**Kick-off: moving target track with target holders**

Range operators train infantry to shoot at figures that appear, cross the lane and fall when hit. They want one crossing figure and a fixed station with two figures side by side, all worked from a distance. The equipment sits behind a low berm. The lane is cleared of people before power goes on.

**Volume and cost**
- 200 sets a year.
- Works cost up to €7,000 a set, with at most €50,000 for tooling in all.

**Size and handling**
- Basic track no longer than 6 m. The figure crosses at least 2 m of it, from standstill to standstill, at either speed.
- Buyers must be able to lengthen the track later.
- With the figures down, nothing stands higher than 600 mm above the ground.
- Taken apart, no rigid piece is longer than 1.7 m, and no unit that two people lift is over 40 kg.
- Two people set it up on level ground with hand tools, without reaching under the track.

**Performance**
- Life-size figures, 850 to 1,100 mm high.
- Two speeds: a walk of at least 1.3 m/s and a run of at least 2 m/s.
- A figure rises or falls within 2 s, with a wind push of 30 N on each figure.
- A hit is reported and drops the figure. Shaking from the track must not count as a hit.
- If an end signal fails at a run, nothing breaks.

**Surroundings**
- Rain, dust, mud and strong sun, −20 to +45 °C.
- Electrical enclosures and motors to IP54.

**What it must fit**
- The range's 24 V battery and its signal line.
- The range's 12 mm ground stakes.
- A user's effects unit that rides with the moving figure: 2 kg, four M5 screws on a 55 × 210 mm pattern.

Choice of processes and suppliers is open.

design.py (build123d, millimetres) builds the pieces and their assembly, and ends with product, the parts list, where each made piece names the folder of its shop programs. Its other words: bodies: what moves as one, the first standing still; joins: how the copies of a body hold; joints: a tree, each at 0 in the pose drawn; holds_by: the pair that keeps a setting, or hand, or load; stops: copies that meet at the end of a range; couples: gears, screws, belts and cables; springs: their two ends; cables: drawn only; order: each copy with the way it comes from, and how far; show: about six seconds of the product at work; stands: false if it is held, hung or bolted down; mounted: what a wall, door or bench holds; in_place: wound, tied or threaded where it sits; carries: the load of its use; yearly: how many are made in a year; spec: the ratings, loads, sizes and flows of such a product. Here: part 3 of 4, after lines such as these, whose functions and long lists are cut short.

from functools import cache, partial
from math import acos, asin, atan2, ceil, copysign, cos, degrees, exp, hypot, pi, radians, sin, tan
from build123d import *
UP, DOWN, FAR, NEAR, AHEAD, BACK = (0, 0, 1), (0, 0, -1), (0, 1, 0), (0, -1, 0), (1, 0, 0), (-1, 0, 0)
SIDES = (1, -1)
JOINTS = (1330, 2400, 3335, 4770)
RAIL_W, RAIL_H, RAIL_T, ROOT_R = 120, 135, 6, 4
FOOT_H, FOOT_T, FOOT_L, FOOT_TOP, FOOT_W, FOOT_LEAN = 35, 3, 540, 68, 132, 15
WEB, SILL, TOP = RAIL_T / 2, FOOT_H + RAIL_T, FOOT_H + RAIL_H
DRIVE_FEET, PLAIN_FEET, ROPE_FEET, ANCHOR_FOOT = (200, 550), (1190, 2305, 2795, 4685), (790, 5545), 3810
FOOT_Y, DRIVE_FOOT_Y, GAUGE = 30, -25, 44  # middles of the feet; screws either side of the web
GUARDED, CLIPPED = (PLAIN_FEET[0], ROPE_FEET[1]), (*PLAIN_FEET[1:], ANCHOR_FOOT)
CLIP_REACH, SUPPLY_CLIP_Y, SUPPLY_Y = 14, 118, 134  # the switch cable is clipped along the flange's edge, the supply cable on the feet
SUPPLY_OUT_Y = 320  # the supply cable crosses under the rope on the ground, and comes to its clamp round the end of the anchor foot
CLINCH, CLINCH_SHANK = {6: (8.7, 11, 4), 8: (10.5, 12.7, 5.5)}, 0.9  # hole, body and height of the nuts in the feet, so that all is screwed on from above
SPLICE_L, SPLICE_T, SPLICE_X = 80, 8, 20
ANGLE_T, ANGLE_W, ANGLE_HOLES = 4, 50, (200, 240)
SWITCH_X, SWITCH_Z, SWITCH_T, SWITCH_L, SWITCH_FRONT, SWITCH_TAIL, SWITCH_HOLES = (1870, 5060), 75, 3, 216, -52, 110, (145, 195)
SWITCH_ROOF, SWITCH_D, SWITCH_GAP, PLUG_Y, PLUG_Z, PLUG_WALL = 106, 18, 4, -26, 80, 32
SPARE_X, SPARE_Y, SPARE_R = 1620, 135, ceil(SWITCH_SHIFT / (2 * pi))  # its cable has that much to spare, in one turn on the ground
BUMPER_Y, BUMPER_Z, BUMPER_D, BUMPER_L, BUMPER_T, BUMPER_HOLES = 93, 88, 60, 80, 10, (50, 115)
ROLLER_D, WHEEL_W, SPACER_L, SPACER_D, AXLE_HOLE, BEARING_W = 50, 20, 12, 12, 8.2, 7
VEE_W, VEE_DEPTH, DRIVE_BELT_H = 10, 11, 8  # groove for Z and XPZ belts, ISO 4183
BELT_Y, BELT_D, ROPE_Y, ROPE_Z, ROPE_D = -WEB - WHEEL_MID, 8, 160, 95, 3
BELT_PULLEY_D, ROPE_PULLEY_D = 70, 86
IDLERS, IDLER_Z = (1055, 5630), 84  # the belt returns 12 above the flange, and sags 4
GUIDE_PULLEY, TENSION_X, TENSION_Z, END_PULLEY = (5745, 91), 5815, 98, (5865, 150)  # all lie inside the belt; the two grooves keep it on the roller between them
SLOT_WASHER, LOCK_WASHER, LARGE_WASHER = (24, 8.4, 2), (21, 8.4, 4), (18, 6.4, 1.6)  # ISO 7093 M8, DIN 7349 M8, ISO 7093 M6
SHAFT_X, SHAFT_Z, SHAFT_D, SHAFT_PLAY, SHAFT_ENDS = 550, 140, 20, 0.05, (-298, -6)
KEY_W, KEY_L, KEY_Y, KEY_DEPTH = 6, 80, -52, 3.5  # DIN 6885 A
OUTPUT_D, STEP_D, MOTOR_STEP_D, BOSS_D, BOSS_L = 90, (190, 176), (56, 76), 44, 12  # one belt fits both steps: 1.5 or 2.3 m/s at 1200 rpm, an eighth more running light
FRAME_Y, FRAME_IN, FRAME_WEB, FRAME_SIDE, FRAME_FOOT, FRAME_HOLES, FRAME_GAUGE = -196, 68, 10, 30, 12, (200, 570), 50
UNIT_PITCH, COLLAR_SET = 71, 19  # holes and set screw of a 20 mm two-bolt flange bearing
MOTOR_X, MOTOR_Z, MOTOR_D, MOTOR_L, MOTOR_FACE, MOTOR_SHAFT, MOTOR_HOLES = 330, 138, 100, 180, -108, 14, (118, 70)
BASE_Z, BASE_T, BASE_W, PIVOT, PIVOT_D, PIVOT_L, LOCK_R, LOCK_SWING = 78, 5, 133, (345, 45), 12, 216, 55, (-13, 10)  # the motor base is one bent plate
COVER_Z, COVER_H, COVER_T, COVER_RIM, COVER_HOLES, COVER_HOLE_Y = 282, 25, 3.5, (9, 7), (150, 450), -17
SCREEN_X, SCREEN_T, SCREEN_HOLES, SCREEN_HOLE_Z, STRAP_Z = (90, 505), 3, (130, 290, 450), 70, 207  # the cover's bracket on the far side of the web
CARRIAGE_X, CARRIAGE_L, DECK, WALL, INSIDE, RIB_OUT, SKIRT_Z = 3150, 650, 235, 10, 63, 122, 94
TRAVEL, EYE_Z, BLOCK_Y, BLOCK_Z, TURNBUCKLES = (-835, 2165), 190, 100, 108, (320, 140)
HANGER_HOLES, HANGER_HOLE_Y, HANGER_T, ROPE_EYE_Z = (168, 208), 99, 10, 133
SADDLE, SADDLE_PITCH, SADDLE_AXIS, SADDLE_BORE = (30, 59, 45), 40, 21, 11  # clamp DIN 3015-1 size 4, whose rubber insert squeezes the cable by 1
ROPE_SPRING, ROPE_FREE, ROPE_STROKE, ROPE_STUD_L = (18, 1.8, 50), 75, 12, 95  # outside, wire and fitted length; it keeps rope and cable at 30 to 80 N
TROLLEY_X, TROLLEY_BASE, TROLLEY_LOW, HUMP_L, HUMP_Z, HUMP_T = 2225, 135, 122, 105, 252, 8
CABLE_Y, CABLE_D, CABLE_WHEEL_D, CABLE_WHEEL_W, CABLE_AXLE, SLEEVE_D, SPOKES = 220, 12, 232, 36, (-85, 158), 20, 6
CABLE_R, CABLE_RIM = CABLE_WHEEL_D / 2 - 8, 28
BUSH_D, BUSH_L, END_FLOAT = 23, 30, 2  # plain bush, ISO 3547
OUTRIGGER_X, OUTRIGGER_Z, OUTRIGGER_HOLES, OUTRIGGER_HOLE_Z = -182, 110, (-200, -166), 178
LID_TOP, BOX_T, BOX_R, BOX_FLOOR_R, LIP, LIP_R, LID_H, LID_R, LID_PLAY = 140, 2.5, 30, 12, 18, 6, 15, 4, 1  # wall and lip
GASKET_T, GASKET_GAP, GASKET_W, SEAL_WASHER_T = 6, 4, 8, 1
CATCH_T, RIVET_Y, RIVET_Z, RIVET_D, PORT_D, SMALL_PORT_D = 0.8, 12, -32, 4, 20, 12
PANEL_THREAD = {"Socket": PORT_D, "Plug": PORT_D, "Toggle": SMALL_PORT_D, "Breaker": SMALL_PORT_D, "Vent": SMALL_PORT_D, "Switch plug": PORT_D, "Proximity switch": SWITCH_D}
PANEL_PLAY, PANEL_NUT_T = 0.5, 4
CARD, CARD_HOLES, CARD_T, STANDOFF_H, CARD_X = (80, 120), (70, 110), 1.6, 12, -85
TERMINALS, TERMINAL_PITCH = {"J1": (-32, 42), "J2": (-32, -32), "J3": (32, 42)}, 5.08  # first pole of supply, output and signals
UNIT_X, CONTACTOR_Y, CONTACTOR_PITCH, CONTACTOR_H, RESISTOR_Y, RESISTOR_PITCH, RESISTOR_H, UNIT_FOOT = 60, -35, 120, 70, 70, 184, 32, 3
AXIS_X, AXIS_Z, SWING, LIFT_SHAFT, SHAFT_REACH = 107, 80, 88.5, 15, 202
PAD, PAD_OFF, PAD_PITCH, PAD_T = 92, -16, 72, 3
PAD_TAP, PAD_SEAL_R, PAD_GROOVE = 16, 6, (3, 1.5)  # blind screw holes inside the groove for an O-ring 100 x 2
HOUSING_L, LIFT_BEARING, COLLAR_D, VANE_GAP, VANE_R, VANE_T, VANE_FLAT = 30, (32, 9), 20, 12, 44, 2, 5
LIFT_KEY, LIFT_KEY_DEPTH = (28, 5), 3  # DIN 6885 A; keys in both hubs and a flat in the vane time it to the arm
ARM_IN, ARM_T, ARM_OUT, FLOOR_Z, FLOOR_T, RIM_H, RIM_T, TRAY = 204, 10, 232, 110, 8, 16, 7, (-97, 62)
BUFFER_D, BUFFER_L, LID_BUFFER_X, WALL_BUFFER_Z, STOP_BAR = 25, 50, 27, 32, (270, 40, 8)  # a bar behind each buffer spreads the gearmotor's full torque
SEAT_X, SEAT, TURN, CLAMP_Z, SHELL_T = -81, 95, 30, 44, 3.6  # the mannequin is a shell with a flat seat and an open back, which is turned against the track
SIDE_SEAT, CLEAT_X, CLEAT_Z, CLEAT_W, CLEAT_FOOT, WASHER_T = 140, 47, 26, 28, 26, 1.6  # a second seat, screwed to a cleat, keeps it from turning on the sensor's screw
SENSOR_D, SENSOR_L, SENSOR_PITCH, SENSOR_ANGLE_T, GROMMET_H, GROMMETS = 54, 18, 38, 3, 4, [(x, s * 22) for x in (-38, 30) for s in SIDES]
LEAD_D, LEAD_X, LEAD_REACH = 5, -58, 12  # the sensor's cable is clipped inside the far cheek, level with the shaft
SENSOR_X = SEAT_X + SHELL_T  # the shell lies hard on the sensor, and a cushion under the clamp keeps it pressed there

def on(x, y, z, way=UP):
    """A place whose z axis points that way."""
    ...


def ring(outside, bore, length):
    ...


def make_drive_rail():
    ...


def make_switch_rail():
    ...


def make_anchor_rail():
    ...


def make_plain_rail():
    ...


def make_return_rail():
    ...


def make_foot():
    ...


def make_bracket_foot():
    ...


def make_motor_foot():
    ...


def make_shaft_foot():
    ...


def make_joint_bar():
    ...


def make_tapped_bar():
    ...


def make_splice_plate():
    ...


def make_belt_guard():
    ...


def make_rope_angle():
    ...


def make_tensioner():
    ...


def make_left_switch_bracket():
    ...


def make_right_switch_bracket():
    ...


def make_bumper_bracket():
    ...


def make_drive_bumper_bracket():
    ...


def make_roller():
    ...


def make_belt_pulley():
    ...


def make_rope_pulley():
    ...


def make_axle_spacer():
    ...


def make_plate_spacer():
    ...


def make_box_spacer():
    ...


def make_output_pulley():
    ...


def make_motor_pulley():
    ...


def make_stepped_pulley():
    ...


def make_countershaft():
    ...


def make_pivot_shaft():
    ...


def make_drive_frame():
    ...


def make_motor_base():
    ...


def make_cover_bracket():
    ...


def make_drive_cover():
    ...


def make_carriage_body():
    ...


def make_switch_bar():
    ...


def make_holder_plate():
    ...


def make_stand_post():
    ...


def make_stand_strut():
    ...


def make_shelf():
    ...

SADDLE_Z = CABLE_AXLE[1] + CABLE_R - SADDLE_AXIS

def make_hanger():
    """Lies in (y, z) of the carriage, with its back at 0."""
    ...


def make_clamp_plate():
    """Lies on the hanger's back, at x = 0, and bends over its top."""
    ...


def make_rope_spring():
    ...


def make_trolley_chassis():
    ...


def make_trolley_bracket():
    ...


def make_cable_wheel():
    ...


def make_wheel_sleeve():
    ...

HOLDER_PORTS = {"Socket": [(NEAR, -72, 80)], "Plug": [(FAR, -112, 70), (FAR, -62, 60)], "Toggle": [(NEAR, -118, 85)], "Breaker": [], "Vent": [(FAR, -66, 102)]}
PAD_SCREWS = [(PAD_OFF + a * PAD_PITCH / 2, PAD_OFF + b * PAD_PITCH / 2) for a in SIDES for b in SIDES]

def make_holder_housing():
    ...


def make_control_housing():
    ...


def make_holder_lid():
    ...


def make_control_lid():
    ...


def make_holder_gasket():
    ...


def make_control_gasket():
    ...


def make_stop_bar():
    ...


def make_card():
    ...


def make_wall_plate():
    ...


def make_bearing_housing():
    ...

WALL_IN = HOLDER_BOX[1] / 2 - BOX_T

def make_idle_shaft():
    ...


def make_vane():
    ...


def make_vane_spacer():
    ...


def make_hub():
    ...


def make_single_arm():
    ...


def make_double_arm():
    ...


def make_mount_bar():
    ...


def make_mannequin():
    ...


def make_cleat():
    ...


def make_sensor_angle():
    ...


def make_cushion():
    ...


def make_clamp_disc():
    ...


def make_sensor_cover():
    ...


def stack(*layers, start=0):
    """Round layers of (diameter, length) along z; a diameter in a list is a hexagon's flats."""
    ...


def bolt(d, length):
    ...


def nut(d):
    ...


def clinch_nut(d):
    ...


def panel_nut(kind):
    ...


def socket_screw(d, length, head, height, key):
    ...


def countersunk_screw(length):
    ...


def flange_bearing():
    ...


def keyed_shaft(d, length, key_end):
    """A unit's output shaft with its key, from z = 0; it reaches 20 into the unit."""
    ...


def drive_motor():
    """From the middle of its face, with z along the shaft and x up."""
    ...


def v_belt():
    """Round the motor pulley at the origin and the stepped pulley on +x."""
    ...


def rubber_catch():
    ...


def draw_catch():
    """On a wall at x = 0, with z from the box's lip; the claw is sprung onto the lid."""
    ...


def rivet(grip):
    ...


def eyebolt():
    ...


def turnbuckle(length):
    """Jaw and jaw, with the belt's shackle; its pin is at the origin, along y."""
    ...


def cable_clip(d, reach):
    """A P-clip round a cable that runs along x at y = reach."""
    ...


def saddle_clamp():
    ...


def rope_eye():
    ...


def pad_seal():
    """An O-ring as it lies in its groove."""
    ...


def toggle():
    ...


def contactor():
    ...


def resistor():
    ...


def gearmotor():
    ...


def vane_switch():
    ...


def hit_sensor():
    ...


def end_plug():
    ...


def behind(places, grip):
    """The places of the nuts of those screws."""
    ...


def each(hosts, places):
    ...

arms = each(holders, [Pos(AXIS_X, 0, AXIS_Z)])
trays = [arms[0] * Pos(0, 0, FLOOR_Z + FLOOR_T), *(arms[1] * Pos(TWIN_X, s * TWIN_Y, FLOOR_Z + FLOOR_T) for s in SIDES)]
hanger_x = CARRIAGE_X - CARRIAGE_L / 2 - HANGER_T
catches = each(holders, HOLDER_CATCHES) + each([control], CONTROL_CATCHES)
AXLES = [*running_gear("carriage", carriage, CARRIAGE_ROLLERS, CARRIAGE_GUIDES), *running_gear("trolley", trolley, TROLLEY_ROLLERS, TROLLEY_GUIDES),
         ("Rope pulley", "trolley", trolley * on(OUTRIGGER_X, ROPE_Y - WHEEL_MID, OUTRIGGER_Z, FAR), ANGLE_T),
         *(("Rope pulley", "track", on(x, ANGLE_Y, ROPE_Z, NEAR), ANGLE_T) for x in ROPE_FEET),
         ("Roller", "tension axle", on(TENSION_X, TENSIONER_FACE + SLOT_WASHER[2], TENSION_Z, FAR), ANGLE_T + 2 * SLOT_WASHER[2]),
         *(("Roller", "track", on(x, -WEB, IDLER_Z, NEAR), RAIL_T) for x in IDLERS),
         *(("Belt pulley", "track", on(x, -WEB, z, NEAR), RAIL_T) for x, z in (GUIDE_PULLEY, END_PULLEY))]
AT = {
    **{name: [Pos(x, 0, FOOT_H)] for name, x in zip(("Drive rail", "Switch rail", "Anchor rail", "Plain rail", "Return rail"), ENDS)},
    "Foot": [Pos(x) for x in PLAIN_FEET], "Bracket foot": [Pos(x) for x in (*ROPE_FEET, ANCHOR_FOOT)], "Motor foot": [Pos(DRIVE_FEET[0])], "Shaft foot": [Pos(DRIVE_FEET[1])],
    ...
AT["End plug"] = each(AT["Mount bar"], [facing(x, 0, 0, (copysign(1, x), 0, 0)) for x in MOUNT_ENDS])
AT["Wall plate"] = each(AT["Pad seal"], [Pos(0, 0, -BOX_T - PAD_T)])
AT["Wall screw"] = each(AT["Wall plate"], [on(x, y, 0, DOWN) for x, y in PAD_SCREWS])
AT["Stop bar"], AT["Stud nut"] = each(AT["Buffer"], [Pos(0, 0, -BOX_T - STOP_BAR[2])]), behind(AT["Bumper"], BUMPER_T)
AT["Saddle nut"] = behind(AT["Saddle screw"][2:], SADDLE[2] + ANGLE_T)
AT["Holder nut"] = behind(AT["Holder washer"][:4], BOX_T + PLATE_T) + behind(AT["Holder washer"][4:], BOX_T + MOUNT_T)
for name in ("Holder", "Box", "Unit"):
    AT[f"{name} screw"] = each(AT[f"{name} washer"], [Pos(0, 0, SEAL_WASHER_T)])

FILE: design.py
for name, grip in (("Web", RAIL_T + SWITCH_T), ("Frame", FRAME_FOOT + FOOT_T), ("Lock", LOCK_WASHER[2] + FRAME_WEB + BASE_T), ("Motor", 8 + BASE_T), ("Cover", WASHER_T + COVER_T + SCREEN_T),
                   ("Jaw", 14), ("Bumper", BUMPER_T + RAIL_T), ("Side", WASHER_T + SHELL_T + ANGLE_T), ("Unit", SEAL_WASHER_T + BOX_T + UNIT_FOOT)):
    AT[f"{name} nut"] = behind(AT[f"{name} screw"], grip)
for kind in PANEL_THREAD:
    AT[f"{kind} nut"] = behind(AT[kind], BOX_T if kind in HOLDER_PORTS else SWITCH_T)


def placed(name, shape):
    return [place * shape for place in AT[name]]

BOLTS = {"Foot": (6, 16), "Joint": (10, 20), "Splice": (6, 16), "Bracket": (6, 20), "Web": (6, 20), "Frame": (8, 25), "Bearing": (8, 20), "Lock": (8, 30), "Motor": (8, 25),
         "Cover": (6, 20), "Catch": (6, 16), "Bar": (8, 25), "Stand": (6, 16), "Hanger": (8, 20), "Jaw": (6, 25), "Trolley": (6, 12), "Wheel": (12, 60), "Unit": (6, 16),
         "Box": (6, 25), "Holder": (8, 20), "Vane": (6, 16), "Wall": (6, 16), "Hub": (8, 16), "Grommet": (6, 20), "Sensor": (5, 12), "Clamp": (10, 30),
         "Bumper": (10, 30), "Cleat": (6, 12), "Side": (8, 25), "Keeper": (6, 12), "Clip": (6, 12), "Saddle": (6, 60), "Angle": (6, 16), "Arm": (6, 12)}

if __name__ == "__main__":
    assembly = Compound(children=[
        *placed("Drive rail", make_drive_rail()),  # Drive rail
        *placed("Switch rail", make_switch_rail()),  # Switch rail
        *placed("Anchor rail", make_anchor_rail()),  # Anchor rail
        *placed("Plain rail", make_plain_rail()),  # Plain rail
        *placed("Return rail", make_return_rail()),  # Return rail
        *placed("Foot", make_foot()),  # Foot
        *placed("Bracket foot", make_bracket_foot()),  # Bracket foot
        *placed("Motor foot", make_motor_foot()),  # Motor foot
        *placed("Shaft foot", make_shaft_foot()),  # Shaft foot
        *placed("Joint bar", make_joint_bar()),  # Joint bar
        *placed("Tapped bar", make_tapped_bar()),  # Tapped bar
        *placed("Splice plate", make_splice_plate()),  # Splice plate
        *placed("Belt guard", make_belt_guard()),  # Belt guard
        *placed("Rope angle", make_rope_angle()),  # Rope angle
        *placed("Tensioner", make_tensioner()),  # Tensioner
        *placed("Left switch bracket", make_left_switch_bracket()),  # Left switch bracket
        *placed("Right switch bracket", make_right_switch_bracket()),  # Right switch bracket
        *placed("Bumper bracket", make_bumper_bracket()),  # Bumper bracket
        *placed("Drive bumper bracket", make_drive_bumper_bracket()),  # Drive bumper bracket
        *placed("Roller", make_roller()),  # Roller
        *placed("Rope pulley", make_rope_pulley()),  # Rope pulley
        *placed("Belt pulley", make_belt_pulley()),  # Belt pulley
        *placed("Axle spacer", make_axle_spacer()),  # Axle spacer
        *placed("Drive frame", make_drive_frame()),  # Drive frame
        *placed("Countershaft", make_countershaft()),  # Countershaft
        *placed("Motor pulley", make_motor_pulley()),  # Motor pulley
        *placed("Stepped pulley", make_stepped_pulley()),  # Stepped pulley
        *placed("Output pulley", make_output_pulley()),  # Output pulley
        *placed("Motor base", make_motor_base()),  # Motor base
        *placed("Pivot shaft", make_pivot_shaft()),  # Pivot shaft
        *placed("Cover bracket", make_cover_bracket()),  # Cover bracket
        *placed("Drive cover", make_drive_cover()),  # Drive cover
        *placed("Carriage body", make_carriage_body()),  # Carriage body
        *placed("Switch bar", make_switch_bar()),  # Switch bar
        *placed("Holder plate", make_holder_plate()),  # Holder plate
        *placed("Plate spacer", make_plate_spacer()),  # Plate spacer
        *placed("Stand post", make_stand_post()),  # Stand post
        *placed("Stand strut", make_stand_strut()),  # Stand strut
        *placed("Shelf", make_shelf()),  # Shelf
        *placed("Hanger", make_hanger()),  # Hanger
        *placed("Clamp plate", make_clamp_plate()),  # Clamp plate
        *placed("Rope spring", make_rope_spring()),  # Rope spring
        *placed("Trolley chassis", make_trolley_chassis()),  # Trolley chassis
        *placed("Trolley bracket", make_trolley_bracket()),  # Trolley bracket
        *placed("Cable wheel", make_cable_wheel()),  # Cable wheel
        *placed("Wheel sleeve", make_wheel_sleeve()),  # Wheel sleeve
        *placed("Holder housing", make_holder_housing()),  # Holder housing
        *placed("Holder lid", make_holder_lid()),  # Holder lid
        *placed("Holder gasket", make_holder_gasket()),  # Holder gasket
        *placed("Control housing", make_control_housing()),  # Control housing
        *placed("Control lid", make_control_lid()),  # Control lid
        *placed("Control gasket", make_control_gasket()),  # Control gasket
        *placed("Stop bar", make_stop_bar()),  # Stop bar
        *placed("Card", make_card()),  # Card
        *placed("Box spacer", make_box_spacer()),  # Box spacer
        *placed("Mount bar", make_mount_bar()),  # Mount bar
        *placed("Bearing housing", make_bearing_housing()),  # Bearing housing
        *placed("Idle shaft", make_idle_shaft()),  # Idle shaft
        *placed("Vane", make_vane()),  # Vane
        *placed("Vane spacer", make_vane_spacer()),  # Vane spacer
        *placed("Wall plate", make_wall_plate()),  # Wall plate
        *placed("Hub", make_hub()),  # Hub
        *placed("Single arm", make_single_arm()),  # Single arm
        *placed("Double arm", make_double_arm()),  # Double arm
        *placed("Sensor angle", make_sensor_angle()),  # Sensor angle
        *placed("Cleat", make_cleat()),  # Cleat
        *placed("Mannequin", make_mannequin()),  # Mannequin
        *placed("Clamp disc", make_clamp_disc()),  # Clamp disc
        *placed("Sensor cover", make_sensor_cover()),  # Sensor cover
        *placed("Outer cushion", make_cushion()),  # Outer cushion
        *placed("Foot screw", bolt(*BOLTS["Foot"])),  # Foot screw
        *placed("Joint screw", bolt(*BOLTS["Joint"])),  # Joint screw
        *placed("Splice screw", bolt(*BOLTS["Splice"])),  # Splice screw
        *placed("Bracket screw", bolt(*BOLTS["Bracket"])),  # Bracket screw
        *placed("Web screw", bolt(*BOLTS["Web"])),  # Web screw
        *placed("Frame screw", bolt(*BOLTS["Frame"])),  # Frame screw
        *placed("Bearing screw", bolt(*BOLTS["Bearing"])),  # Bearing screw
        *placed("Lock screw", bolt(*BOLTS["Lock"])),  # Lock screw
        *placed("Motor screw", bolt(*BOLTS["Motor"])),  # Motor screw
        *placed("Cover screw", bolt(*BOLTS["Cover"])),  # Cover screw
        *placed("Catch screw", bolt(*BOLTS["Catch"])),  # Catch screw
        *placed("Bar screw", bolt(*BOLTS["Bar"])),  # Bar screw
        *placed("Stand screw", bolt(*BOLTS["Stand"])),  # Stand screw
        *placed("Hanger screw", bolt(*BOLTS["Hanger"])),  # Hanger screw
        *placed("Jaw screw", bolt(*BOLTS["Jaw"])),  # Jaw screw
        *placed("Trolley screw", bolt(*BOLTS["Trolley"])),  # Trolley screw
        *placed("Wheel screw", bolt(*BOLTS["Wheel"])),  # Wheel screw
        *placed("Unit screw", bolt(*BOLTS["Unit"])),  # Unit screw
        *placed("Bumper screw", bolt(*BOLTS["Bumper"])),  # Bumper screw
        *placed("Cleat screw", bolt(*BOLTS["Cleat"])),  # Cleat screw
        *placed("Side screw", bolt(*BOLTS["Side"])),  # Side screw
        *placed("Box screw", bolt(*BOLTS["Box"])),  # Box screw
        *placed("Holder screw", bolt(*BOLTS["Holder"])),  # Holder screw
        *placed("Vane screw", bolt(*BOLTS["Vane"])),  # Vane screw
        *placed("Keeper screw", bolt(*BOLTS["Keeper"])),  # Keeper screw
        *placed("Wall screw", bolt(*BOLTS["Wall"])),  # Wall screw
        *placed("Hub screw", bolt(*BOLTS["Hub"])),  # Hub screw
        *placed("Grommet screw", bolt(*BOLTS["Grommet"])),  # Grommet screw
        *placed("Sensor screw", bolt(*BOLTS["Sensor"])),  # Sensor screw
        *placed("Clamp screw", bolt(*BOLTS["Clamp"])),  # Clamp screw
        *placed("Clip screw", bolt(*BOLTS["Clip"])),  # Clip screw
        *placed("Saddle screw", bolt(*BOLTS["Saddle"])),  # Saddle screw
        *placed("Angle screw", bolt(*BOLTS["Angle"])),  # Angle screw
        *placed("Arm screw", bolt(*BOLTS["Arm"])),  # Arm screw
        *placed("Foot nut", clinch_nut(6)),  # Foot nut
        *placed("Bracket nut", nut(6)),  # Bracket nut
        *placed("Web nut", nut(6)),  # Web nut
        *placed("Axle nut", nut(8)),  # Axle nut
        *placed("Frame nut", clinch_nut(8)),  # Frame nut
        *placed("Lock nut", nut(8)),  # Lock nut
        *placed("Motor nut", nut(8)),  # Motor nut
        *placed("Cover nut", nut(6)),  # Cover nut
        *placed("Jaw nut", nut(6)),  # Jaw nut
        *placed("Unit nut", nut(6)),  # Unit nut
        *placed("Bumper nut", nut(10)),  # Bumper nut
        *placed("Stud nut", nut(10)),  # Stud nut
        *placed("Side nut", nut(8)),  # Side nut
        *placed("Rope nut", nut(6)),  # Rope nut
        *placed("Eye nut", nut(10)),  # Eye nut
        *placed("Saddle nut", nut(6)),  # Saddle nut
        *placed("Holder nut", nut(8)),  # Holder nut
        *placed("Socket nut", panel_nut("Socket")),  # Socket nut
        *placed("Plug nut", panel_nut("Plug")),  # Plug nut
        *placed("Toggle nut", panel_nut("Toggle")),  # Toggle nut
        *placed("Breaker nut", panel_nut("Breaker")),  # Breaker nut
        *placed("Vent nut", panel_nut("Vent")),  # Vent nut
        *placed("Switch plug nut", panel_nut("Switch plug")),  # Switch plug nut
        *placed("Proximity switch nut", panel_nut("Proximity switch")),  # Proximity switch nut
        *placed("Cover washer", ring(12, 6.4, WASHER_T)),  # Cover washer
        *placed("Side washer", ring(16, 8.4, WASHER_T)),  # Side washer
        *placed("Keeper washer", ring(*LARGE_WASHER)),  # Keeper washer
        *placed("Vane washer", ring(*LARGE_WASHER)),  # Vane washer
        *placed("Grommet washer", ring(*LARGE_WASHER)),  # Grommet washer
        *placed("Rope washer", ring(*LARGE_WASHER)),  # Rope washer
        *placed("Slot washer", ring(*SLOT_WASHER)),  # Slot washer
        *placed("Lock washer", ring(*LOCK_WASHER)),  # Lock washer
        *placed("Holder washer", ring(14, 8.2, SEAL_WASHER_T)),  # Holder washer
        *placed("Box washer", ring(11, 6.2, SEAL_WASHER_T)),  # Box washer
        *placed("Unit washer", ring(11, 6.2, SEAL_WASHER_T)),  # Unit washer
        *placed("Axle screw", socket_screw(8, 40, 13, 8, 6)),  # Axle screw
        *placed("Card screw", socket_screw(3, 6, 5.5, 3, 2.5)),  # Card screw
        *placed("Switch screw", socket_screw(5, 12, 8.5, 5, 4)),  # Switch screw
        *placed("Plate screw", countersunk_screw(35)),  # Plate screw
        *placed("Pulley set screw", stack((6, 10), start=-10)),  # Pulley set screw
        *placed("Hub set screw", stack((6, 8), start=-8)),  # Hub set screw
        *placed("Rivet", rivet(CATCH_T + BOX_T)),  # Rivet
        *placed("Standoff", ring(4.2, 3, STANDOFF_H)),  # Standoff
        *placed("Spring pin", Cylinder(1.5, 24)),  # Spring pin
        *placed("Key", extrude(SlotOverall(KEY_L, KEY_W), KEY_W)),  # Key
        *placed("Lift key", extrude(SlotOverall(*LIFT_KEY), LIFT_KEY[1])),  # Lift key
        *placed("Inner ring", ring(12.5, 8, BEARING_W)),  # Inner ring
        *placed("Outer ring", ring(22, 13.1, BEARING_W)),  # Outer ring
        *placed("Lift inner ring", ring(20.4, LIFT_SHAFT, LIFT_BEARING[1])),  # Lift inner ring
        *placed("Lift outer ring", ring(LIFT_BEARING[0], 21, LIFT_BEARING[1])),  # Lift outer ring
        *placed("Flange bearing", flange_bearing()),  # Flange bearing
        *placed("Bearing collar", ring(29.9, SHAFT_D, 23) - on(SHAFT_D / 2, 0, COLLAR_SET, AHEAD) * Cylinder(2.5, 12)),  # Bearing collar
        *placed("Collar screw", stack((5, 5), start=-5)),  # Collar screw
        *placed("Shaft seal", Torus(9, 1)),  # Shaft seal
        *placed("Pad seal", pad_seal()),  # Pad seal
        *placed("Wheel bush", ring(BUSH_D + 0.1, SLEEVE_D + 0.04, BUSH_L)),  # Wheel bush
        *placed("Motor", drive_motor()),  # Motor
        *placed("Motor shaft", keyed_shaft(MOTOR_SHAFT, 52, 46)),  # Motor shaft
        *placed("Drive belt", v_belt()),  # Drive belt
        *placed("Gearmotor", gearmotor()),  # Gearmotor
        *placed("Gearmotor shaft", keyed_shaft(LIFT_SHAFT, SHAFT_REACH - WALL_IN, LIFT_KEY[0])),  # Gearmotor shaft
        *placed("Cover catch", rubber_catch()),  # Cover catch
        *placed("Catch", draw_catch()),  # Catch
        *placed("Eyebolt", eyebolt()),  # Eyebolt
        *placed("Rope eye", rope_eye()),  # Rope eye
        *placed("Rope stud", stack((6, ROPE_STUD_L), (8, 35), start=-ROPE_STUD_L)),  # Rope stud
        *placed("Long turnbuckle", turnbuckle(TURNBUCKLES[0])),  # Long turnbuckle
        *placed("Short turnbuckle", turnbuckle(TURNBUCKLES[1])),  # Short turnbuckle
        *placed("Cable clip", cable_clip(8, -CLIP_REACH)),  # Cable clip
        *placed("Supply clip", cable_clip(CABLE_D, SUPPLY_Y - SUPPLY_CLIP_Y)),  # Supply clip
        *placed("Arm clip", cable_clip(LEAD_D, LEAD_REACH)),  # Arm clip
        *placed("Anchor clamp", saddle_clamp()),  # Anchor clamp
        *placed("Hanger clamp", saddle_clamp()),  # Hanger clamp
        *placed("Bumper", stack((10, 25), (BUMPER_D, BUMPER_L), start=-25)),  # Bumper
        *placed("Buffer", stack((6, 10), (BUFFER_D, BUFFER_L), start=-10)),  # Buffer
        *placed("Grommet", stack((18, GROMMET_H), (11, SENSOR_ANGLE_T), (18, GROMMET_H)) - Cylinder(3.1, 30)),  # Grommet
        *placed("End plug", end_plug()),  # End plug
        *placed("Proximity switch", stack((SWITCH_D, 24), ([24], 5), (SWITCH_D, BLOCK_Y + SWITCH_FRONT - SWITCH_GAP - 5), start=-24)),  # Proximity switch
        *placed("Vane switch", vane_switch()),  # Vane switch
        *placed("Hit sensor", hit_sensor()),  # Hit sensor
        *placed("Contactor", contactor()),  # Contactor
        *placed("Resistor", resistor()),  # Resistor
        *placed("Socket", stack((PORT_D, 14), ([32], 4), (24, 6), (31, 12), start=-14)),  # Socket
        *placed("Plug", stack((PORT_D, 14), ([30], 4), (22, 8), (28, 18), (18, 22), start=-14)),  # Plug
        *placed("Switch plug", stack((PORT_D, 14), ([24], 4), (20, 22), (27, 22), (22, 26), (16, 20), start=-14)),  # Switch plug
        *placed("Toggle", toggle()),  # Toggle
        *placed("Breaker", toggle()),  # Breaker
        *placed("Vent", stack((SMALL_PORT_D, 10), ([19], 3), (17, 5), start=-10)),  # Vent
    ])


def names(*pieces, only=slice(None)):
    return [f"{piece}-{k + 1}" for piece in pieces for k in range(len(AT[piece]))[only]]


def put(copies, way=UP, travel=60):
    return {"put": copies, "from": way, "travel": travel}

def screw_in(*pieces, only=slice(None), travel=45, then=None):
    """Steps that bring each copy in along its own z; then: a further move, which is mirrored on the near side."""
    moves = {}
    for piece in pieces:
        for copy, place in zip(names(piece, only=only), AT[piece][only]):
            path = [tuple(round(travel * v, 3) for v in place.z_axis.direction), *([(then[0], copysign(then[1], place.position.Y), then[2])] if then else [])]
            moves.setdefault((piece, *path), []).append(copy)
    return [{"put": copies, "path": path} for (_, *path), copies in moves.items()]


def group(name, steps, **how):
    return [{"group": name, "steps": steps}, {"put": [f"@{name}"], **how}]


WHEELS = [f"{kind}-{[a[0] for a in AXLES[:k + 1]].count(kind)}" for k, (kind, *_) in enumerate(AXLES)]
CARRIAGE_AXLES, TROLLEY_AXLES, ROPE_AXLES, TENSION_AXLE, WEB_AXLES = range(1, 13), range(13, 22), (22, 23), [24], range(25, 29)
FOOT_NAMES = {place.position.X: copy for piece in ("Foot", "Bracket foot", "Motor foot", "Shaft foot") for place, copy in zip(AT[piece], names(piece))}
BETWEEN_WALLS = (*range(1, 9), 15, 16, 17)


def fit_wheels(numbers):
    steps = []
    for n in numbers:
        way, one = tuple(AXLES[n - 1][2].z_axis.direction), slice(n - 1, n)
        washers = screw_in("Slot washer", travel=20) if n in TENSION_AXLE else []
        path = [tuple(50 * v for v in way), (0, 0, -150)] if n in BETWEEN_WALLS else [tuple(20 * v for v in way)]
        steps += [*washers, put([f"Axle spacer-{n}"], way, 20),
                  *group(f"wheel {n}", [{"put": [WHEELS[n - 1]]}, put([f"Inner ring-{n}", f"Outer ring-{n}"], way, 20)], path=path),
                  *screw_in("Axle screw", only=one, travel=48, then=(0, 0, 150) if n in ROPE_AXLES else (0, 0, -150) if n in BETWEEN_WALLS else None), *screw_in("Axle nut", only=one, travel=20)]
    return steps


def fit_switch(k, side):
    one = slice(k, k + 1)
    steps = [{"put": [f"{side} switch bracket-1"]}, *screw_in("Proximity switch", "Switch plug", only=one),
             *screw_in("Proximity switch nut", only=one, travel=23, then=(0, 0, -50)), *screw_in("Switch plug nut", only=one, travel=15, then=(0, 0, -50))]
    return group(f"switch {k + 1}", steps, **{"from": NEAR, "travel": 60})


def fit_box(k, kind, number):
    ports = [step for piece, spots in HOLDER_PORTS.items() for step in screw_in(piece, f"{piece} nut", only=slice(k * len(spots), (k + 1) * len(spots) if k < 2 else None), travel=20)]
    four = slice(4 * k, 4 * k + 4)
    return [{"put": [f"{kind} housing-{number}"]}, put(names("Standoff", only=four), DOWN, 20),
            *(put([f"Catch-{n + 1}"], tuple(catches[n].x_axis.direction), 30) for n in range(6 * k, 6 * k + 6)), *screw_in("Rivet", only=slice(12 * k, 12 * k + 12), travel=10),
            *ports, put([f"Card-{k + 1}"], UP, 140), *screw_in("Card screw", only=four, travel=140), put([f"{kind} gasket-{number}"])]


def fit_lift(k):
    n, one = k + 1, slice(k, k + 1)
    unit = [{"put": [f"Bearing housing-{n}"]}, *(put([f"Lift inner ring-{b}", f"Lift outer ring-{b}"], FAR, 30) for b in (2 * k + 1, 2 * k + 2)),
            *screw_in("Keeper washer", "Keeper screw", only=one, travel=20),  # the press bears on the inner rings as the shaft goes in
            *group(f"shaft {n}", [{"put": [f"Idle shaft-{n}"]}, put([f"Shaft seal-{n}"], FAR), put([f"Lift key-{n}"])], **{"from": NEAR, "travel": 50}),
            *screw_in("Vane switch", only=one, travel=20), *screw_in("Switch screw", only=slice(2 * k, 2 * n), travel=20),
            *screw_in("Vane spacer", "Vane", "Vane washer", "Vane screw", only=one, travel=20), put([f"Pad seal-{2 * n}"], NEAR)]
    motor = [{"put": [f"Gearmotor-{n}", f"Gearmotor shaft-{n}"]}, put([f"Pad seal-{2 * n - 1}"], FAR)]
    return [{"put": [f"Stop bar-{2 * n}"], "path": [[-20, 0, 0], [0, 0, 140]]}, *group(f"gearmotor {n}", motor, path=[[0, -45, 0], [-10, 0, 0], [0, 0, 140]]),
            *group(f"shaft unit {n}", unit, path=[[0, 42, 0], [-10, 0, 0], [0, 0, 140]]),
            put([f"Wall plate-{2 * k + 1}"], FAR), put([f"Wall plate-{2 * k + 2}"], NEAR), *screw_in("Wall screw", only=slice(8 * k, 8 * k + 8))]


def fit_arm(k, arm_name, mannequins):
    two = slice(2 * k, 2 * k + 2)
    steps = [*group(f"lid {k + 1}", [{"put": [f"Holder lid-{k + 1}"]}, put([f"Stop bar-{2 * k + 1}"], DOWN)], **{"from": UP, "travel": 60}),
             *screw_in("Buffer", only=two),
             *group(f"arm {k + 1}", [{"put": [arm_name]}, *screw_in("Arm clip", "Arm screw", only=slice(k, k + 1))], **{"from": UP, "travel": 200}),
             put([f"Hub-{2 * k + 1}"], FAR), put([f"Hub-{2 * k + 2}"], NEAR), *screw_in("Hub screw", only=slice(4 * k, 4 * k + 4)), *screw_in("Hub set screw", only=two, travel=15)]
    for n in mannequins:
        four = slice(4 * n - 4, 4 * n)
        steps += [*group(f"sensor {n}", [{"put": [f"Sensor angle-{n}"]}, put(names("Grommet", only=four)), put([f"Hit sensor-{n}"], BACK),
                                         *screw_in("Sensor screw", only=slice(2 * n - 2, 2 * n), travel=15)], **{"from": UP, "travel": 80}),
                  *screw_in("Grommet washer", "Grommet screw", only=four), *screw_in("Cleat", "Cleat screw", only=slice(n - 1, n)), put([f"Mannequin-{n}"], UP, 120),
                  *screw_in("Side washer", "Side screw", "Side nut", only=slice(n - 1, n), travel=28),
                  *(put([f"{piece}-{n}"], BACK) for piece in ("Outer cushion", "Clamp disc", "Clamp screw", "Sensor cover"))]
    return steps


def arm_body(k, arm_name, mannequins):
    first, last = mannequins[0] - 1, mannequins[-1]
    shares = [(k, k + 1, 1, ("Gearmotor shaft", "Idle shaft", "Shaft seal", "Lift key", "Vane spacer", "Vane", "Vane washer", "Vane screw", "Arm clip", "Arm screw")),
              (k, k + 1, 2, ("Hub", "Hub set screw", "Lift inner ring")), (k, k + 1, 4, ("Hub screw",)),
              (first, last, 1, ("Sensor angle", "Hit sensor", "Mannequin", "Outer cushion", "Clamp disc", "Clamp screw", "Sensor cover",
                                "Cleat", "Cleat screw", "Side washer", "Side screw", "Side nut")),
              (first, last, 2, ("Sensor screw",)), (first, last, 4, ("Grommet", "Grommet washer", "Grommet screw"))]
    return [arm_name, *(copy for a, b, count, pieces in shares for copy in names(*pieces, only=slice(a * count, b * count)))]


def holder_body(k):
    shares = {1: ("Holder housing", "Holder lid", "Holder gasket", "Card", "Gearmotor", "Bearing housing", "Keeper washer", "Keeper screw", "Vane switch",
                  "Socket", "Toggle", "Vent", "Socket nut", "Toggle nut", "Vent nut"),
              2: ("Wall plate", "Pad seal", "Lift outer ring", "Buffer", "Stop bar", "Switch screw", "Plug", "Plug nut"), 4: ("Standoff", "Card screw", "Holder washer", "Holder screw", "Holder nut"),
              6: ("Catch",), 8: ("Wall screw",), 12: ("Rivet",)}
    return [copy for count, pieces in shares.items() for copy in names(*pieces, only=slice(k * count, (k + 1) * count))]


def axles_of(body):
    return [f"{piece}-{k + 1}" for k, axle in enumerate(AXLES) if axle[1] == body for piece in ("Axle spacer", "Inner ring", "Axle screw", "Axle nut")]


def hinge(name, host, at, axis=FAR, **more):
    return {"name": name, "type": "hinge", "on": host, "moves": name, "at": tuple(at), "axis": tuple(axis), **more}


def lace(y, *wheels):
    """The path of a belt or rope in the plane y. Each wheel is (body, x, z, radius), the radius negative where the path goes clockwise."""
    runs = [atan2(b[2] - a[2], b[1] - a[1]) - asin((b[3] - a[3]) / hypot(b[1] - a[1], b[2] - a[2])) for a, b in zip(wheels, wheels[1:])]
    path = []
    for (body, x, z, r), come, go in zip(wheels, [runs[0], *runs], [*runs, runs[-1]]):
        wrap = (go - come) % copysign(2 * pi, r)
        steps = ceil(abs(wrap) / radians(60))
        for a in (come + wrap * k / max(steps, 1) for k in range(steps + 1)):
            path.append([body, [x + r * sin(a), y, z - r * cos(a)], [cos(a), 0, sin(a)]])
    return path


def made(material, finish, *pieces):
    return {piece: {"folder": piece.lower().replace(" ", "_"), "material": material, "finish": finish} for piece in pieces}


def bought(name, finish, material, grams, thread=None, **more):
    """thread: (diameter, pitch, length) of a stud on -z."""
    studs = [{"male": True, "d": thread[0], "pitch": thread[1], "from": [0, 0, 0], "to": [0, 0, -thread[2]]}] if thread else []
    return {"bought": name, "finish": finish, "material": material, "grams": grams, "threads": studs, **more}


def tapped(d, pitch, spots, depth):
    return [{"male": False, "d": d, "pitch": pitch, "from": [x, y, 0], "to": [x, y, depth]} for x, y in spots]


OLIVE, DULL, BLACK = "#5b6340 paint", "#3c4230 paint", "black plastic"
BELT_R = OUTPUT_D / 2 - 1
IDLER_R, SHEAVE_R, ROPE_R = (ROLLER_D + BELT_D) / 2, BELT_PULLEY_D / 2 - 1, ROPE_PULLEY_D / 2 - VEE_DEPTH + ROPE_D / 2
MOTOR_TURN = radians(BELT_R) * (MOTOR_STEP_D[0] - 4) / (STEP_D[0] - 4)  # mm of travel for a degree of the motor
belt_ends = [CARRIAGE_X + s * (CARRIAGE_L / 2 + 18 + length) for s, length in zip((-1, 1), TURNBUCKLES)]
long_belt = lace(BELT_Y, ("carriage", belt_ends[0], EYE_Z, 0), ("track", SHAFT_X, SHAFT_Z, BELT_R), *(("track", x, IDLER_Z, IDLER_R) for x in IDLERS), ("track", *GUIDE_PULLEY, SHEAVE_R),
                 ("tension axle", TENSION_X, TENSION_Z, IDLER_R), ("track", *END_PULLEY, SHEAVE_R), ("carriage", belt_ends[1], EYE_Z, 0))
long_belt[2][0] = "countershaft"
rope_end = (AT["Rope eye"][0] * Pos(44, 0, 4.5)).position
rope = lace(ROPE_Y, ("rope stud", AT["Rope stud"][0].position.X + 35, ROPE_EYE_Z, 0), *(("track", x, ROPE_Z, -ROPE_R) for x in ROPE_FEET[::-1]),
            ("trolley", TROLLEY_X + OUTRIGGER_X, OUTRIGGER_Z, -ROPE_R), ("track", rope_end.X, rope_end.Z, 0))
rope[-1][1] = tuple(rope_end)


def cable(d, path, finish="black rubber"):
    return {"d": d, "finish": finish, "through": path}


def leaving(body, place):
    return [body, tuple(place.position), tuple(place.z_axis.direction)]


def entering(body, place):
    return [body, tuple(place.position), tuple(-place.z_axis.direction)]


def outer_end(piece, k):
    return AT[piece][k] * Pos(0, 0, {"Plug": 52, "Switch plug": 94}[piece])


def inner_end(piece, k, pin=0):
    return AT[piece][k] * on(3 * pin, 0, -14 if PANEL_THREAD[piece] == PORT_D else -16, DOWN)


def pole(k, terminal, number):
    x, y = TERMINALS[terminal]
    return AT["Card"][k] * Pos(x, y - (number - 1) * TERMINAL_PITCH, CARD_T)


def wires(body, *runs):
    return [cable(d, [leaving(body, a), entering(body, b)], f"{colour} plastic") for colour, d, a, b in runs]


def signals(k, source, *poles):
    """One core from source(pin) to each of those poles of J3: 24 V, 0 V, two end switches, hit and command."""
    colours = ("brown", "black", "white", "grey", "green", "yellow")
    return [(colours[number - 1], 1.5, source(n - (len(poles) - 1) / 2), pole(k, "J3", number)) for n, number in enumerate(poles)]


def holder_wires(k, body):
    supply, motor = partial(inner_end, "Plug", 2 * k), AT["Gearmotor"][k] * Pos(PAD_OFF - 36, PAD_OFF, 150)
    return wires(body, ("red", 2.5, supply(1), inner_end("Toggle", k, 1)), ("red", 2.5, inner_end("Toggle", k, -1), pole(k, "J1", 1)), ("black", 2.5, supply(-1), pole(k, "J1", 2)),
                 ("red", 2.5, pole(k, "J2", 1), motor * on(0, 0, 5, BACK)), ("blue", 2.5, pole(k, "J2", 3), motor * on(0, 0, -5, BACK)), *signals(k, supply, 6),
                 *signals(k, lambda pin: AT["Vane switch"][k] * on(7, 2 * pin, 6, AHEAD), 1, 2, 3, 4),
                 *signals(k, partial(inner_end, "Plug", 2 * k + 1), 2, 5), *signals(k, partial(inner_end, "Socket", k), 2, 6))


def sensor_cable(tray, k, arm_name, body):
    x, y, _ = trays[tray].position - arms[k].position
    side, down = -1 if y > 0 else 1, copysign(185, y) if y else 80
    across = [((-36, down, FLOOR_Z + 10), (0, 1, -1)), *(((-30, a, FLOOR_Z - 4), FAR) for a in (down + 32, 170))]
    spots = [((x - 52, y + 20 * side, 215), (3, 4 * side, 0)), ((x - 34, y + 46 * side, 175), (0, side, -4)), *(across if side > 0 else [((-45, down, FLOOR_Z), DOWN)]),
             *(((LEAD_X, ARM_IN - 2 - LEAD_D / 2, z), DOWN) for z in (50, -10)),
             ((-40, 230, -58), (1, 3, 0))]  # from the clip it hangs in a loop, which is long enough for the whole swing
    return cable(LEAD_D, [leaving(arm_name, trays[tray] * Pos(SENSOR_X + SENSOR_L / 2, 0, CLAMP_Z + SENSOR_D / 2)), *([arm_name, tuple(arms[k].position + p), way] for p, way in spots),
                          [body, tuple(arms[k].position + (-135, 275, -25)), (-3, -1, 0)], entering(body, outer_end("Plug", 2 * k + 1))])


def run_to(x):
    return {"motor": x / MOTOR_TURN, "cable wheel": x / 2 / radians(CABLE_R)}


def stud(x, y):
    return AT["Contactor"][0] * Pos(x, y, CONTACTOR_H)


def on_track(*spots):
    return [["track", spot[:3], spot[3]] for spot in spots]


battery, plus, minus = partial(inner_end, "Socket", 3), stud(-12, 34), stud(-12, -34)  # the leads of battery and range, and the double holder's supply lead
fused, resistor_ends = inner_end("Toggle", 2, -1), each(AT["Resistor"], [Pos(0, s * 81, RESISTOR_H) for s in SIDES])
spare = [(SPARE_X + SPARE_R * a, SPARE_Y + SPARE_R * b, z, (-b, a, 0)) for a, b, z in ((0, -1, 20), (1, 0, 4), (0, 1, 4), (-1, 0, 4), (0, -1, 4))]
to_switches = [leaving("track", outer_end("Plug", 4)), *on_track((900, 26, SILL + 5, AHEAD), (1400, 26, SILL + 5, AHEAD), (1520, 70, SILL + 2, (4, 1, -1)), *spare, (1830, 0, 5, (1, -1, 0)))]
CABLES = [
    cable(BELT_D, long_belt),
    cable(ROPE_D, rope, "stainless steel"),
    cable(CABLE_D, [leaving("track", outer_end("Plug", 6)), *on_track((680, 175, 55, (0.6, -1, -0.3)), *((x, SUPPLY_Y, FOOT_H + 8, AHEAD) for x in (750, *PLAIN_FEET[:3])),
                                                                       *((ANCHOR_FOOT + x, y, CABLE_D / 2, AHEAD) for x, y in ((-500, SUPPLY_Y), (-150, SUPPLY_OUT_Y), (50, SUPPLY_OUT_Y))),
                                                                       (ANCHOR_FOOT + 105, 270, 31, (0, -3, 1)), (ANCHOR_FOOT + 50, CABLE_Y, FOOT_H + SADDLE_AXIS, BACK)),
                    *lace(CABLE_Y, ("track", ANCHOR_FOOT - 20, FOOT_H + SADDLE_AXIS, 0), ("trolley", TROLLEY_X + CABLE_AXLE[0], CABLE_AXLE[1], -CABLE_R),
                          ("carriage", hanger_x + 60, SADDLE_Z + SADDLE_AXIS, 0)),
                    ["carriage", [CARRIAGE_X - 160, 175, 245], AHEAD], ["carriage", [CARRIAGE_X - 40, 260, 280], (1, 0.6, 0.8)], entering("carriage", outer_end("Plug", 0))]),
    cable(12, [leaving("track", outer_end("Plug", 5)), *on_track((670, 90, 20, NEAR), (670, -90, 20, NEAR), (610, -180, 85, (-1, 0, 0.5)), (500, -200, 116, BACK)),
               entering("motor base", on(MOTOR_X + MOTOR_D / 2, MOTOR_FACE - MOTOR_L + 35, MOTOR_Z, AHEAD))]),
    cable(8, [*to_switches, *on_track((1970, -112, 4, AHEAD), (2110, -105, 8, (1, 0.2, 0.2)), (2200, -66, 52, (0.2, 1, 0.6))), entering("track", outer_end("Switch plug", 0))]),
    # both switch cables leave one plug through a Y-boot, as do the double arm's sensor cables
    cable(8, [*to_switches[:1], *on_track((900, 16, SILL + 5, AHEAD), (1620, 16, SILL + 5, AHEAD), (1745, 80, 25, (1, 0, -1)), (1880, -5, 5, (1, -1, 0)), (2140, -125, 5, AHEAD),
                                           (2225, -85, 42, (1, 1, 0.6)), *((x, -GAUGE - CLIP_REACH, SILL + 6, AHEAD) for x in sorted(CLIPPED))), entering("track", outer_end("Switch plug", 1))]),
    *(cable(4, on_track((x - SPLICE_X, GAUGE, SILL + 4, UP), (x, GAUGE, SILL + 26, AHEAD), (x + SPLICE_X, GAUGE, SILL + 4, DOWN)), "green plastic") for x in JOINTS),
    sensor_cable(0, 0, "single arm", "carriage"), *(sensor_cable(tray, 1, "double arm", "track") for tray in (1, 2)),
    *wires("track", *(("grey", 4, AT["Proximity switch"][k] * on(0, 0, -24, DOWN), inner_end("Switch plug", k)) for k in (0, 1))),
    *holder_wires(0, "carriage"), *holder_wires(1, "track"),
    # at rest the contactor shorts the motor through the resistor, which holds starting and braking to 46 A; it bears 21 A for good, and the breaker opens below that
    *wires("track", ("red", 4, battery(1), inner_end("Breaker", 0, 1)), ("red", 4, inner_end("Breaker", 0, -1), plus), ("black", 4, battery(-1), minus),
           ("red", 4, stud(12, 14), resistor_ends[0]), ("red", 4, resistor_ends[1], inner_end("Plug", 5, 1)), ("blue", 4, stud(12, -14), inner_end("Plug", 5, -1)),
           ("red", 2.5, plus, inner_end("Toggle", 2, 1)), ("red", 2.5, fused, pole(2, "J1", 1)), ("black", 2.5, minus, pole(2, "J1", 2)),
           ("red", 2.5, fused, inner_end("Plug", 6, 1)), ("black", 2.5, minus, inner_end("Plug", 6, -1)),
           ("yellow", 1.5, inner_end("Socket", 4, 1), inner_end("Plug", 6)), ("black", 1.5, inner_end("Socket", 4, -1), minus),
           *(("white", 1.5, pole(2, "J2", n), stud(-14, 24 - 12 * n)) for n in (1, 2, 3)),
           *signals(2, partial(inner_end, "Plug", 4), 1, 2, 3, 4), *signals(2, partial(inner_end, "Socket", 2), 2, 6)),
]

product = {
    "name": "Moving target track with target holders",
    "yearly": 200,
    "pieces": {
        **made("aluminium 6061-T6", "aluminium", "Drive rail", "Switch rail", "Anchor rail", "Plain rail", "Return rail", "Splice plate", "Axle spacer", "Plate spacer", "Box spacer",
               "Motor pulley", "Stepped pulley", "Output pulley", "Bearing housing", "Vane spacer", "Clamp disc", "Mount bar", "Stop bar"),
        **made("aluminium 5052-H32", OLIVE, "Foot", "Bracket foot", "Motor foot", "Shaft foot", "Belt guard", "Rope angle", "Left switch bracket", "Right switch bracket",
               "Motor base", "Cover bracket", "Holder plate", "Stand post", "Stand strut", "Shelf", "Trolley bracket", "Wall plate", "Cleat", "Clamp plate"),
        **made("aluminium 3003-H14", OLIVE, "Holder housing", "Holder lid", "Control housing", "Control lid"),
        **made("aluminium A356", OLIVE, "Drive frame", "Carriage body", "Hanger", "Trolley chassis", "Cable wheel", "Single arm", "Double arm"),
        **made("mild steel S235", "zinc steel", "Joint bar", "Tapped bar", "Vane"),
        **made("structural steel S355", "zinc steel", "Bumper bracket", "Drive bumper bracket", "Switch bar", "Tensioner", "Sensor angle"),
        **made("steel C45", "zinc steel", "Hub"), **made("stainless steel 304", "stainless steel", "Rope spring"),
        **made("stainless steel 303", "stainless steel", "Countershaft", "Pivot shaft", "Idle shaft", "Wheel sleeve"),
        **made("acetal (POM)", BLACK, "Roller", "Rope pulley", "Belt pulley"), **made("TPU", BLACK, "Sensor cover"),  # black grades that bear sunlight
        **made("HDPE", "#4f6b35 plastic", "Mannequin", "Drive cover"), **made("FR4", "green", "Card"),

        **made("foam", "black rubber", "Holder gasket", "Control gasket"),  # closed-cell EPDM sponge
        "Outer cushion": {"folder": "cushion", "material": "rubber EPDM", "finish": "black rubber"},
        **{f"{name} screw": {"bought": f"ISO4017 M{d}x{length}"} for name, (d, length) in BOLTS.items()},  # screws and studs in tapped holes are set in sealing threadlocker
        **{f"{name} nut": {"bought": f"ISO7040 M{d}"} for name, (d, _) in BOLTS.items() if f"{name} nut" in AT},
        **{piece: {"bought": name} for piece, name in {
            "Axle screw": "ISO4762 M8x40", "Axle nut": "ISO7040 M8", "Card screw": "ISO4762 M3x6", "Plate screw": "ISO10642 M6x35", "Pulley set screw": "ISO4026 M6x10",
            "Hub set screw": "ISO4026 M6x8", "Collar screw": "ISO4026 M5x5", "Rivet": "RIVET 4x3.3", "Inner ring": "BEARING 608", "Outer ring": "BEARING 608",
            "Lift inner ring": "BEARING 6002", "Lift outer ring": "BEARING 6002", "Shaft seal": "ORING 16x2", "Stud nut": "ISO7040 M10", "Rope nut": "ISO7040 M6", "Eye nut": "ISO7040 M10",
            "Cover washer": "ISO7089 M6", "Side washer": "ISO7089 M8", "Foot nut": "CLINCH M6", "Switch screw": "ISO4762 M5x12"}.items()},  # the ball bearings are 2RS and the O-rings NBR
        **{f"{kind} nut": bought(f"panel nut M{d} x 1", "nickel", "brass C360", 4) | {"threads": tapped(d, 1, [(0, 0)], PANEL_NUT_T)} for kind, d in PANEL_THREAD.items()},
        **{f"{name} washer": bought(f"bonded seal for M{BOLTS[name][0]}, NBR lip", "stainless steel", "stainless steel 304", 0.5) for name in ("Holder", "Box", "Unit")},
        "Standoff": {"bought": "STANDOFF M3x12"},  # the blind kind, which keeps the box tight
        "Frame nut": bought("self-clinching nut M8", "zinc steel", "cold-heading steel C10C", 4) | {"threads": tapped(8, 1.25, [(0, 0)], CLINCH[8][2])},
        **{f"{name} washer": bought("large washer ISO 7093 for M6", "zinc steel", "steel DC01", 3) for name in ("Keeper", "Vane", "Grommet", "Rope")},
        "Slot washer": bought("large washer ISO 7093 for M8", "zinc steel", "steel DC01", 6),
        "Lock washer": bought("thick washer DIN 7349 for M8", "zinc steel", "mild steel S235", 9),
        "Pad seal": bought("O-ring 100 x 2", "black rubber", "rubber NBR", 1),
        "Wheel bush": bought("plain bush 20 x 23 x 30, dry running", BLACK, "acetal (POM)", 4),
        "Rope eye": bought("swaged eye for 3 mm wire rope", "stainless steel", "stainless steel 316", 15),
        "Rope stud": bought("swaged stud M6 for 3 mm wire rope", "stainless steel", "stainless steel 316", 30, (6, 1, ROPE_STUD_L)),
        "Spring pin": bought("spring pin ISO 8752 3 x 24", "stainless steel", "stainless spring steel 301", 1),
        "Key": bought("parallel key DIN 6885 A 6 x 6 x 80", "steel", "steel C45", 22),
        "Lift key": bought("parallel key DIN 6885 A 5 x 5 x 28", "steel", "steel C45", 5),
        "Flange bearing": bought("self-aligning two-bolt flange bearing, 20 mm", "zinc steel", "zinc", 130),
        "Bearing collar": bought("self-aligning two-bolt flange bearing, 20 mm", "steel", "bearing steel 100Cr6", 60)
        | {"threads": [{"male": False, "d": 5, "pitch": 0.8, "from": [SHAFT_D / 2, 0, COLLAR_SET], "to": [15, 0, COLLAR_SET]}]},
        "Motor": bought("permanent-magnet DC motor 24 V 250 W 1200 rpm, 12.5 A, armature 0.3 ohm, sealed, foot mounted", DULL, "mild steel S235", 6000),
        "Motor shaft": bought("permanent-magnet DC motor 24 V 250 W 1200 rpm, 12.5 A, armature 0.3 ohm, sealed, foot mounted", "steel", "steel C45", 90),
        "Gearmotor": bought("DC gearmotor 24 V 80 W 10 rpm 50 N m with 80 N m holding brake and shaft seal", DULL, "aluminium A380", 3000) | {"threads": tapped(6, 1, PAD_SCREWS, PAD_TAP)},
        "Gearmotor shaft": bought("DC gearmotor 24 V 80 W 10 rpm 50 N m with 80 N m holding brake and shaft seal", "steel", "steel C45", 80),
        "Drive belt": bought("cogged V-belt XPZ 837, 10 x 8", "black rubber", "rubber CR", 55),
        "Cover catch": bought("rubber T-handle draw catch", "black rubber", "rubber EPDM", 30),
        "Catch": bought("spring-claw toggle catch", "stainless steel", "stainless spring steel 301", 20, flexible=True),
        "Eyebolt": bought("flat eyebolt M10", "stainless steel", "stainless steel 304", 35, (10, 1.5, 25)),
        "Long turnbuckle": bought("jaw turnbuckle, 320 long, with locking clips and belt shackle", "stainless steel", "stainless steel 304", 260),
        "Short turnbuckle": bought("jaw turnbuckle, 140 long, with locking clips and belt shackle", "stainless steel", "stainless steel 304", 140),
        "Cable clip": bought("P-clip for 8 mm cable", "stainless steel", "stainless steel 304", 8),
        "Supply clip": bought("P-clip for 12 mm cable", "stainless steel", "stainless steel 304", 10),
        "Arm clip": bought("P-clip for 5 mm cable", "stainless steel", "stainless steel 304", 6),
        **dict.fromkeys(("Anchor clamp", "Hanger clamp"), bought("clamp DIN 3015-1 size 4 with cover plate and rubber insert for 12 mm cable", BLACK, "PA6", 90)),
        "Bumper": bought("rubber bumper 60 x 80, stud M10", "black rubber", "rubber NR", 320, (10, 1.5, 25)),
        "Buffer": bought("rubber buffer 25 x 50, stud M6", "black rubber", "rubber NR", 35, (6, 1, 10)),
        "Grommet": bought("sleeved isolating grommet for M6", "black rubber", "rubber CR", 4),
        "End plug": bought("ribbed end plug for tube 40 x 40 x 3", BLACK, "LDPE", 25),
        "Proximity switch": bought("inductive proximity switch M18 x 1, 8 mm, 24 V", "nickel", "brass C360", 60, (SWITCH_D, 1, 24)),
        "Vane switch": bought("twin inductive vane switch 24 V, eyes 12 apart, two screw ears", BLACK, "PBT-GF30", 10),
        "Hit sensor": bought("piezo impact sensor, ring type", "stainless steel", "stainless steel 304", 120)
        | {"threads": tapped(10, 1.5, [(0, 0)], SENSOR_L) + tapped(5, 0.8, [(0, s * SENSOR_PITCH / 2) for s in SIDES], 12)},
        "Contactor": bought("reversing contactor 24 V 50 A with coil varistors, drops out in 15 ms", BLACK, "PBT-GF30", 700),
        "Resistor": bought("wirewound power resistor 0.22 ohm 100 W on feet", "grey paint", "steel DC01", 130),
        "Socket": bought("sealed bayonet receptacle with cap, M20 x 1, 23 A", DULL, "aluminium 6061-T6", 45, (PORT_D, 1, 14)),
        **dict.fromkeys(("Plug", "Switch plug"), bought("sealed bayonet receptacle with its plug, M20 x 1, 23 A", DULL, "aluminium 6061-T6", 70, (PORT_D, 1, 14))),
        **{piece: bought(f"sealed toggle circuit breaker 24 V {amps} A with guard, M12 x 1", DULL, "aluminium 6061-T6", 35, (SMALL_PORT_D, 1, 16)) for piece, amps in (("Toggle", 5), ("Breaker", 15))},
        "Vent": bought("membrane vent M12 x 1 with O-ring", BLACK, "PA6", 4, (SMALL_PORT_D, 1, 10)),
    },
    "bodies": {
        "track": ["Drive rail-1"],
        "motor base": names("Motor base", "Motor", "Motor screw", "Motor nut", "Lock washer", "Lock screw", "Lock nut"), "tension axle": axles_of("tension axle") + names("Slot washer"),
        "motor": names("Motor shaft", "Motor pulley") + ["Pulley set screw-1"],
        "countershaft": names("Countershaft", "Key", "Bearing collar", "Collar screw", "Stepped pulley", "Output pulley") + names("Pulley set screw")[1:],
        "carriage": names("Carriage body", "Switch bar", "Bar screw", "Holder plate", "Plate spacer", "Plate screw", "Stand post", "Stand strut", "Shelf", "Stand screw",
                          "Hanger", "Hanger screw", "Clamp plate", "Angle screw", "Hanger clamp", "Saddle nut", "Rope spring",
                          "Eyebolt", "Eye nut", "Long turnbuckle", "Short turnbuckle", "Jaw screw", "Jaw nut")
        + names("Saddle screw")[2:] + axles_of("carriage") + holder_body(0),
        "rope stud": names("Rope stud", "Rope washer", "Rope nut"),
        "trolley": names("Trolley chassis", "Trolley bracket", "Trolley screw", "Wheel sleeve", "Wheel screw") + axles_of("trolley"),
        "cable wheel": names("Cable wheel", "Wheel bush"),
        "single arm": arm_body(0, "Single arm-1", [1]), "double arm": arm_body(1, "Double arm-1", [2, 3]),
        **{f"wheel {k + 1}": [wheel, f"Outer ring-{k + 1}"] for k, wheel in enumerate(WHEELS)},
    },
    "joins": [
        *([wheel, f"Outer ring-{k + 1}", how] for k, wheel in enumerate(WHEELS) for how in ("press", "snap")), ["Wheel bush-1", "Cable wheel-1", "press"],
        *([f"Lift {ring}-{k + 1}", f"{seat}-{k // 2 + 1}", "press"] for k in range(4) for ring, seat in (("inner ring", "Idle shaft"), ("outer ring", "Bearing housing"))),
        *([f"Standoff-{4 * k + n}", housing, "press"] for k, housing in enumerate(names("Holder housing", "Control housing")) for n in range(1, 5)),  # clinched
        *([seal, housing, "glue"] for seal, housing in zip(names("Holder gasket", "Control gasket"), names("Holder housing", "Control housing"))),
        *([f"Stop bar-{2 * k + n}", f"Holder {host}-{k + 1}", "glue"] for k in (0, 1) for n, host in ((1, "lid"), (2, "housing"))),
        *([nut, foot, "press"] for nut, seat in zip(names("Foot nut", "Frame nut"), AT["Foot nut"] + AT["Frame nut"])
          for x, foot in FOOT_NAMES.items() if abs(seat.position.X - x) < FOOT_TOP),  # clinched
        *([pin, "Pivot shaft-1", "press"] for pin in names("Spring pin")),
        *([plug, f"Mount bar-{k // 2 + 1}", "press"] for k, plug in enumerate(names("End plug"))),
        *([cap, disc, "snap"] for cap, disc in zip(names("Sensor cover"), names("Clamp disc"))),
        *(["Shelf-1", copy, "weld"] for copy in names("Stand post", "Stand strut")),  # TIG fillets round the lips
    ],
